**Positioning plate for a 300 mm wafer pod station**

**Who needs it and why**
- Builders of load ports and pod shelves need a small plate that holds two locators and a pod guide in place on a machined base.
- The guide must return to its height after service without shimming.

**Volume and cost**
- 200 a year, in small batches.
- Works cost below 90 euros each; special tooling below 1,000 euros in total.

**What it must fit**
- Two flanged locators, 60 mm apart, drop in from above and reach into sockets in the base. Shanks: 16 mm, ground for an H7 hole. One is round, the other relieved along the line between them. Flanges: up to 24 mm across and 5 mm thick.
- Four M10 x 1 screws rise from the base on a 56 x 60 mm rectangle centred between the locators, 56 mm along their line. They reach 10 to 11 mm above the base and are tightened to 20 Nm.
- One M10 x 1 screw from above, midway along the front row, holds the guide or an earth strap.

**Targets**
- Guide seat 12 mm above the base, within 0.05 mm everywhere.
- Flange seats 6.5 mm above the base, within 0.1 mm.
- Locator spacing within 0.1 mm from 15 to 40 °C.
- Room on the base: 110 x 95 mm.
- Mass: 0.3 kg at most.

**Loads**
- A full pod: 100 N downwards, possibly all on one locator.
- A sideways knock of 100 N on either locator, at plate level.

**Environment**
- Clean-room air; wiped with isopropanol and deionised water.
- No burrs or shedding surfaces. Rinse water must drain out before fitting.
- Electrical contact with its screws, for earthing.

**Maker**
- A small machining shop with three-axis machines and one setter per batch.

The designer's answer:

**Accuracy governs, not strength**

The pod puts 100 N on the plate. Each fixing screw puts on far more: 20 Nm / (0.18 x 0.010 m) gives about 11 kN. The threads therefore need a strength check, while the pod load hardly matters. The hard requirements are two heights above the base, a 60 mm spacing that holds from 15 to 40 °C, and surfaces that stay clean.

The station sets much of the layout. It fixes the locator centres, the five screw positions, the 12 mm guide height and the 6.5 mm flange height. I am free to choose how the plate is located, its outline, its material and the way it is made.

**One plate or two pads**

Two small pads, each with one locator and two screws, would use less metal. They lose because the front screw sits halfway between the locators, where neither pad would reach it. The guide would also bridge two separately made heights. One plate gives it a single top face, finished in one cut.

The plate seats on its whole underside, which sets height and both tilts. Pod weight then passes straight into the base as compression, with no span to bend.

**Letting the locators dowel the plate**

Separate dowels would need two more accurate holes in the plate and two in the base. The locator shanks already pass through to sockets in the base, so they can do this job. Each gets a 16 mm H7 bore right through the plate. The round shank stops sliding in both directions. The relieved one stops only turning, so a small spacing error does not bind the pair.

Only one diameter of each locator may locate. If the pocket round the flange were also a close fit, it would fight the bore. I make it 25 mm across, which leaves 0.5 mm all round a 24 mm flange. It is 5.5 mm deep, putting its floor at 6.5 mm and leaving the top of a 5 mm flange 0.5 mm below the guide.

With all the pod on one locator, the flange bears on a ring from 17 to 24 mm across, about 225 mm², so the pressure is 0.4 MPa. The straight bore wall is 5.5 mm long between its lead-ins. A 100 N knock on the round shank gives 100 / (16 x 5.5), or 1.1 MPa.

**Metal round the holes**

I leave 7.5 mm between the hole walls and the straight sides. Along the locator line that makes 60 + 25 + 15 = 100 mm. Across it, 60 + 10 + 15 = 85 mm. On the top face, after the chamfers, the narrowest flat strip is 5.5 mm, beside the locator pockets.

Filling the 110 x 95 mm room would add about 63 g and bring the plate to the 0.3 kg limit for no gain in function. The four corners are clipped by 7.5 mm at 45 degrees, so no square corner meets a glove or a bag.

**Why aluminium**

Stainless steel would need no coating, but this shape has a volume of about 87 cm³ and would weigh 0.69 kg. Acetal would be light, but at roughly 100 micrometres per metre and kelvin its spacing would grow 0.12 mm between 20 and 40 °C. That alone breaks the spacing limit, and acetal gives no earth path.

Aluminium 6061-T6 weighs about 0.24 kg here. Its spacing grows 60 x 23.6e-6 x 20 = 0.028 mm over the same rise. I choose stress-relieved rolled plate, because cutting away metal releases locked-in stress and bends the part.

**Threads straight into the plate**

Steel inserts would resist wear better, but they add five pieces and crevices that hold rinse water. The plain thread is strong enough. A screw reaching 10 mm engages 9.4 mm beyond the countersink. Counting only half the thread cylinder as metal, the shear area is π x 10 x 9.4 / 2 = 148 mm². At 11 kN that is 75 MPa, against about 139 MPa for shear yield.

All five M10 x 1 holes go through. A blind hole could not take an 11 mm screw and the lead of a tap within 12 mm, and it would trap water. The front middle hole has no partner at the back, so a plate turned by half a turn is easy to see.

**Three clampings from rolled plate**

At 200 a year, the tooling limit rules out a casting die. A casting would also need all its working faces machined, and casting alloys anodise less evenly. Milling from plate needs no special tooling. The cost aim also keeps me to a stock reamer, a stock tap and one 45 degree tool for every chamfer.

The blank is 15 mm thick: 0.5 mm to clean up the top and 2.5 mm to grip below.

1. With the top up, the shop roughs the top and finishes the outline. It also drills the thread cores and roughs the stepped bores, so hole positions hold to each other.
2. With the underside up, it removes the gripped rim and roughs the face. It then slackens the vise, clamps lightly and finishes the seating face. I expect roughing to bow the plate by 0.02 to 0.06 mm, to be confirmed on the first batch; this cut removes that bow.
3. Seated on the finished underside, the plate has its top, pocket floors and bores finished together. Tapping and reaming come last, so no later cutter pushes a burr into them.

This asks for two long parallel sides to hold by and an outline with outside corners only.

**Edges and skin for a clean room**

A burr becomes a particle, so every edge is broken. The outline has 1 mm chamfers top and bottom. The upright edges beside the clips have 0.5 mm breaks, and small facets blunt the points where the chamfers meet. Pocket mouths have 1 mm chamfers, bores have 0.5 mm lead-ins, and threads are countersunk to 11.2 mm at both ends.

After tumbling, the top is finely blasted and the sides are grained. The seating face gets neither. A 10 micrometre clear anodised layer seals the outside against wiping. Bores and threads are masked, which keeps their size and leaves bare metal for earthing. The top is cut at 11.99 mm because the layer adds about 0.01 mm over the two faces.

**Fitting it to the station**

Nothing is bought in for the plate; the locators and screws belong to the station.

1. Wipe the plate and base, and lay the plate down with its pockets up and the row of three holes in front.
2. Insert the round locator, then the relieved one, until both flanges seat.
3. Start all four screws by hand, then tighten them crosswise to 20 Nm.
4. Fit the guide or earth strap at the front.

**Check against the brief**

- **Guide height:** met on the drawing, and to be tested with the plate bolted down. The underside may be off by 0.025 mm and the top by 0.015 mm, and heating to 40 °C adds 0.006 mm. If the screws pull an uneven underside flat, the worst place reaches 0.025 + 0.015 + 0.006 = 0.046 mm against 0.05 mm. A top held only to 0.025 mm, like the underside, could reach 0.056 mm, so I accept a slower last cut and closer measuring. Refitting after service uses the same two faces, so it needs no shims if the bolted test bears this out.
- **Flange height:** met on the drawing. The pocket floor may be off by 0.05 mm and the underside by 0.025 mm, and heating adds 0.003 mm: 0.078 mm against 0.1 mm.
- **Spacing:** not yet met, and to be tested with the locators fitted. Two 0.05 mm position zones allow ±0.05 mm; with 0.028 mm of growth the bore centres stay within 0.078 mm. The play of the shanks in their bores comes on top, largest along this line at the relieved one, and may exceed the rest of the 0.1 mm. That play must be worked out from the locators' drawing and the position zones narrowed to make room for it, which may call for boring instead of reaming. I expect boring to hold zones of 0.02 mm at best, so if the play takes more than 0.1 - 0.028 - 0.02 = 0.052 mm, the station needs a relieved locator with less play along the line, though still enough to enter its socket.
- **Room:** met, 100 x 85 mm against 110 x 95 mm.
- **Mass:** met, about 0.24 kg against 0.3 kg.
- **Pod load and side knock:** met. Contact pressure is about 1 MPa at the round shank; even a land 1 mm wide on the relieved one would give only 100 / (1 x 5.5), or 18 MPa, against a yield strength of 240 MPa. With friction at 0.1, four screws hold 4.4 kN sideways.
- **Screw torque:** met, 75 MPa in the thread against 139 MPa.
- **Drainage:** met before fitting, as every hole goes through.
- **Clean surfaces and earthing:** to be tested, by a wipe test and a resistance measurement.
- **Tooling and works cost:** not costed. Standard cutters, one material and a single piece serve both aims, but the shop must quote against 90 euros a plate and 1,000 euros of tooling before release.

Four weak spots stay open. The bores have no replaceable bushes, so a worn bore means a new plate. A plate turned by half a turn will still bolt down, though it can be seen. The buyer has yet to say whether these two will do. The narrow gap round a fitted flange can hold wiping liquid, so the wipe test must include fitted locators; if liquid stays, the pocket must be opened wide enough to wipe. Through threads also do not stop an overlong screw, which could lift the guide from below or press on the base from above. The fixing screws must keep to 11 mm above the base and the guide screw must reach less than 12 mm into the plate; the brief already sets the first limit, and the station's builder has still to confirm the guide screw's length.

The model below still has the 0.05 mm position zones. I will not release the plate until they are settled.

design.py (build123d, millimetres) builds the pieces and their assembly, and ends with product, the parts list, where each made piece names the folder of its shop programs. Its other words: bodies: what moves as one, the first standing still; order: each copy with the way it comes from, and how far; stands: false if it is held, hung or bolted down; mounted: what a wall, door or bench holds; part_of: the larger machine; carries: the load of its use; yearly: how many are made in a year; spec: the ratings, loads, sizes and flows of such a product; tolerances: datums, sizes and fits that matter, by piece.

FILE: design.py
"""FOUP positioning plate: seats on its underside and holds two flanged locators in stepped bores."""
from math import sqrt

from build123d import *


LENGTH = 100
WIDTH = 85
THICKNESS = 12  # above the flat seating face
CLIP = 7.5  # legs of the four clipped corners
UPRIGHT_BREAK = 0.5  # on the upright edges at both ends of each clip
EDGE_CHAMFER = 1  # round the outline, top and bottom
FACET = 1.3  # blunts each point where three chamfers meet

BORE_SPACING = 60
BORE_D = 16  # ISO 286 H7, through: each locator's shank runs on into the host and dowels the plate
BORE_CHAMFER = 0.5  # lead-in at both ends
SEAT_D = 25  # clears a flange of 24 x 5; the locators belong to the host
SEAT_DEPTH = 5.5
SEAT_CHAMFER = 1

THREAD_D = 10  # ISO 261 M10
THREAD_PITCH = 1
THREAD_MOUTH_D = 11.2  # 90 degree countersink at both ends
THREAD_X = 28
THREAD_Y = 30

SEAT_Z = THICKNESS - SEAT_DEPTH
BORES = [(-BORE_SPACING / 2, 0), (BORE_SPACING / 2, 0)]
FIXING_HOLES = [(THREAD_X, -THREAD_Y), (THREAD_X, THREAD_Y), (-THREAD_X, THREAD_Y), (-THREAD_X, -THREAD_Y)]
GUIDE_HOLE = (0, -THREAD_Y)
THREADS = [GUIDE_HOLE, *FIXING_HOLES]


def outline(upright_break=UPRIGHT_BREAK):
    with BuildSketch() as plan:
        Rectangle(LENGTH, WIDTH)
        chamfer(plan.vertices(), CLIP)
        chamfer(plan.vertices(), upright_break)
    return plan.sketch


def rims(part, diameter):
    """The round edges of one diameter, in groups from the bottom up."""
    circles = part.edges().filter_by(GeomType.CIRCLE)
    return circles.filter_by(lambda edge: abs(2 * edge.radius - diameter) < 0.01).group_by(Axis.Z)


def make_plate():
    plan = outline()
    with BuildPart() as plate:
        extrude(plan, amount=THICKNESS)
        chamfer(plate.edges().filter_by(Plane.XY), EDGE_CHAMFER)

        # Facets at the foot and head of the eight upright breaks
        for edge in plan.edges().group_by(SortBy.LENGTH)[0]:
            with BuildSketch(Plane(edge.center(), x_dir=(0, 0, 1), z_dir=edge.tangent_at())):
                with Locations((0, 0), (THICKNESS, 0)):
                    Rectangle(FACET * sqrt(2), FACET * sqrt(2), rotation=45)
            extrude(amount=2 * FACET, both=True, mode=Mode.SUBTRACT)

        # Stepped locating bores
        with Locations(Plane.XY.offset(THICKNESS)), Locations(BORES):
            CounterBoreHole(BORE_D / 2, SEAT_D / 2, SEAT_DEPTH)
        chamfer(rims(plate, SEAT_D)[-1], SEAT_CHAMFER)
        chamfer(rims(plate, BORE_D)[0] + rims(plate, BORE_D)[-1], BORE_CHAMFER)

        # Tapped holes: four fix the plate from below, the fifth takes a guide from above
        with Locations(THREADS):
            Hole(THREAD_D / 2)
        chamfer(rims(plate, THREAD_D)[0] + rims(plate, THREAD_D)[-1], (THREAD_MOUTH_D - THREAD_D) / 2)
    return plate.part


if __name__ == "__main__":
    assembly = Compound(children=[
        Location((0, 0, 0)) * make_plate(),  # Plate-1
    ])

BORE_WALLS = [[x, y + BORE_D / 2, SEAT_Z / 2] for x, y in BORES]
SEAT_FLOORS = [[x, y + (BORE_D + SEAT_D) / 4, SEAT_Z] for x, y in BORES]
THREAD = f"M{THREAD_D}x{THREAD_PITCH}"

product = {
    "name": "FOUP positioning plate",
    "yearly": 200,
    "part_of": "FOUP load port",  # the host, with its screws and locators
    "pieces": {"Plate": {
        "folder": "plate",
        "material": "aluminium 6061-T6",  # stress-relieved T651 plate
        "finish": "anodised aluminium",  # matt top, grained sides, bare bright bores and threads
        "threads": [{"male": False, "d": THREAD_D, "pitch": THREAD_PITCH, "from": [x, y, 0], "to": [x, y, THICKNESS]}
                    for x, y in THREADS]}},
    "bodies": {"plate": ["Plate-1"]},
    "stands": False,
    "mounted": ["Plate-1"],
    "order": [{"put": ["Plate-1"]}],
    "carries": [{"on": ["Plate-1"], "newtons": 100}],  # a full pod
    "spec": {
        "size": [LENGTH, WIDTH, THICKNESS], "grams": 240, "range_c": [15, 40],
        "loads": [{"on": "Plate-1", "newtons": 100, "way": [1, 0, 0], "at": [(BORE_SPACING + BORE_D) / 2, 0, SEAT_Z / 2]}],
        "mates": [["Plate-1", "seating face", [0, 0, 0], [0, 0, -1]],
                  ["Plate-1", "guide face", [0, 0, THICKNESS], [0, 0, 1]],
                  *[["Plate-1", f"locator seat {BORE_D} H7", [x, y, SEAT_Z], [0, 0, 1]] for x, y in BORES],
                  *[["Plate-1", f"dowel hole {BORE_D} H7", [x, y, 0], [0, 0, -1]] for x, y in BORES],
                  *[["Plate-1", THREAD, [x, y, 0], [0, 0, -1]] for x, y in FIXING_HOLES],
                  ["Plate-1", THREAD, [*GUIDE_HOLE, THICKNESS], [0, 0, 1]]]},
    "tolerances": {"Plate": {
        "general": "ISO 2768-mK",
        "datums": [[0, 0, 0], *BORE_WALLS],
        "features": [*[{"at": wall, "size": "H7", "position": 0.05, "ra": 0.8} for wall in BORE_WALLS],
                     *[{"at": floor, "place": 0.05, "ra": 1.6} for floor in SEAT_FLOORS],
                     # Plus or minus, after anodising: the underside is flat within 0.05, the top flat and parallel to it within 0.03
                     *[{"at": [0, 0, z], "place": place, "ra": 1.6} for z, place in ((0, 0.025), (THICKNESS, 0.015))]]}},
}
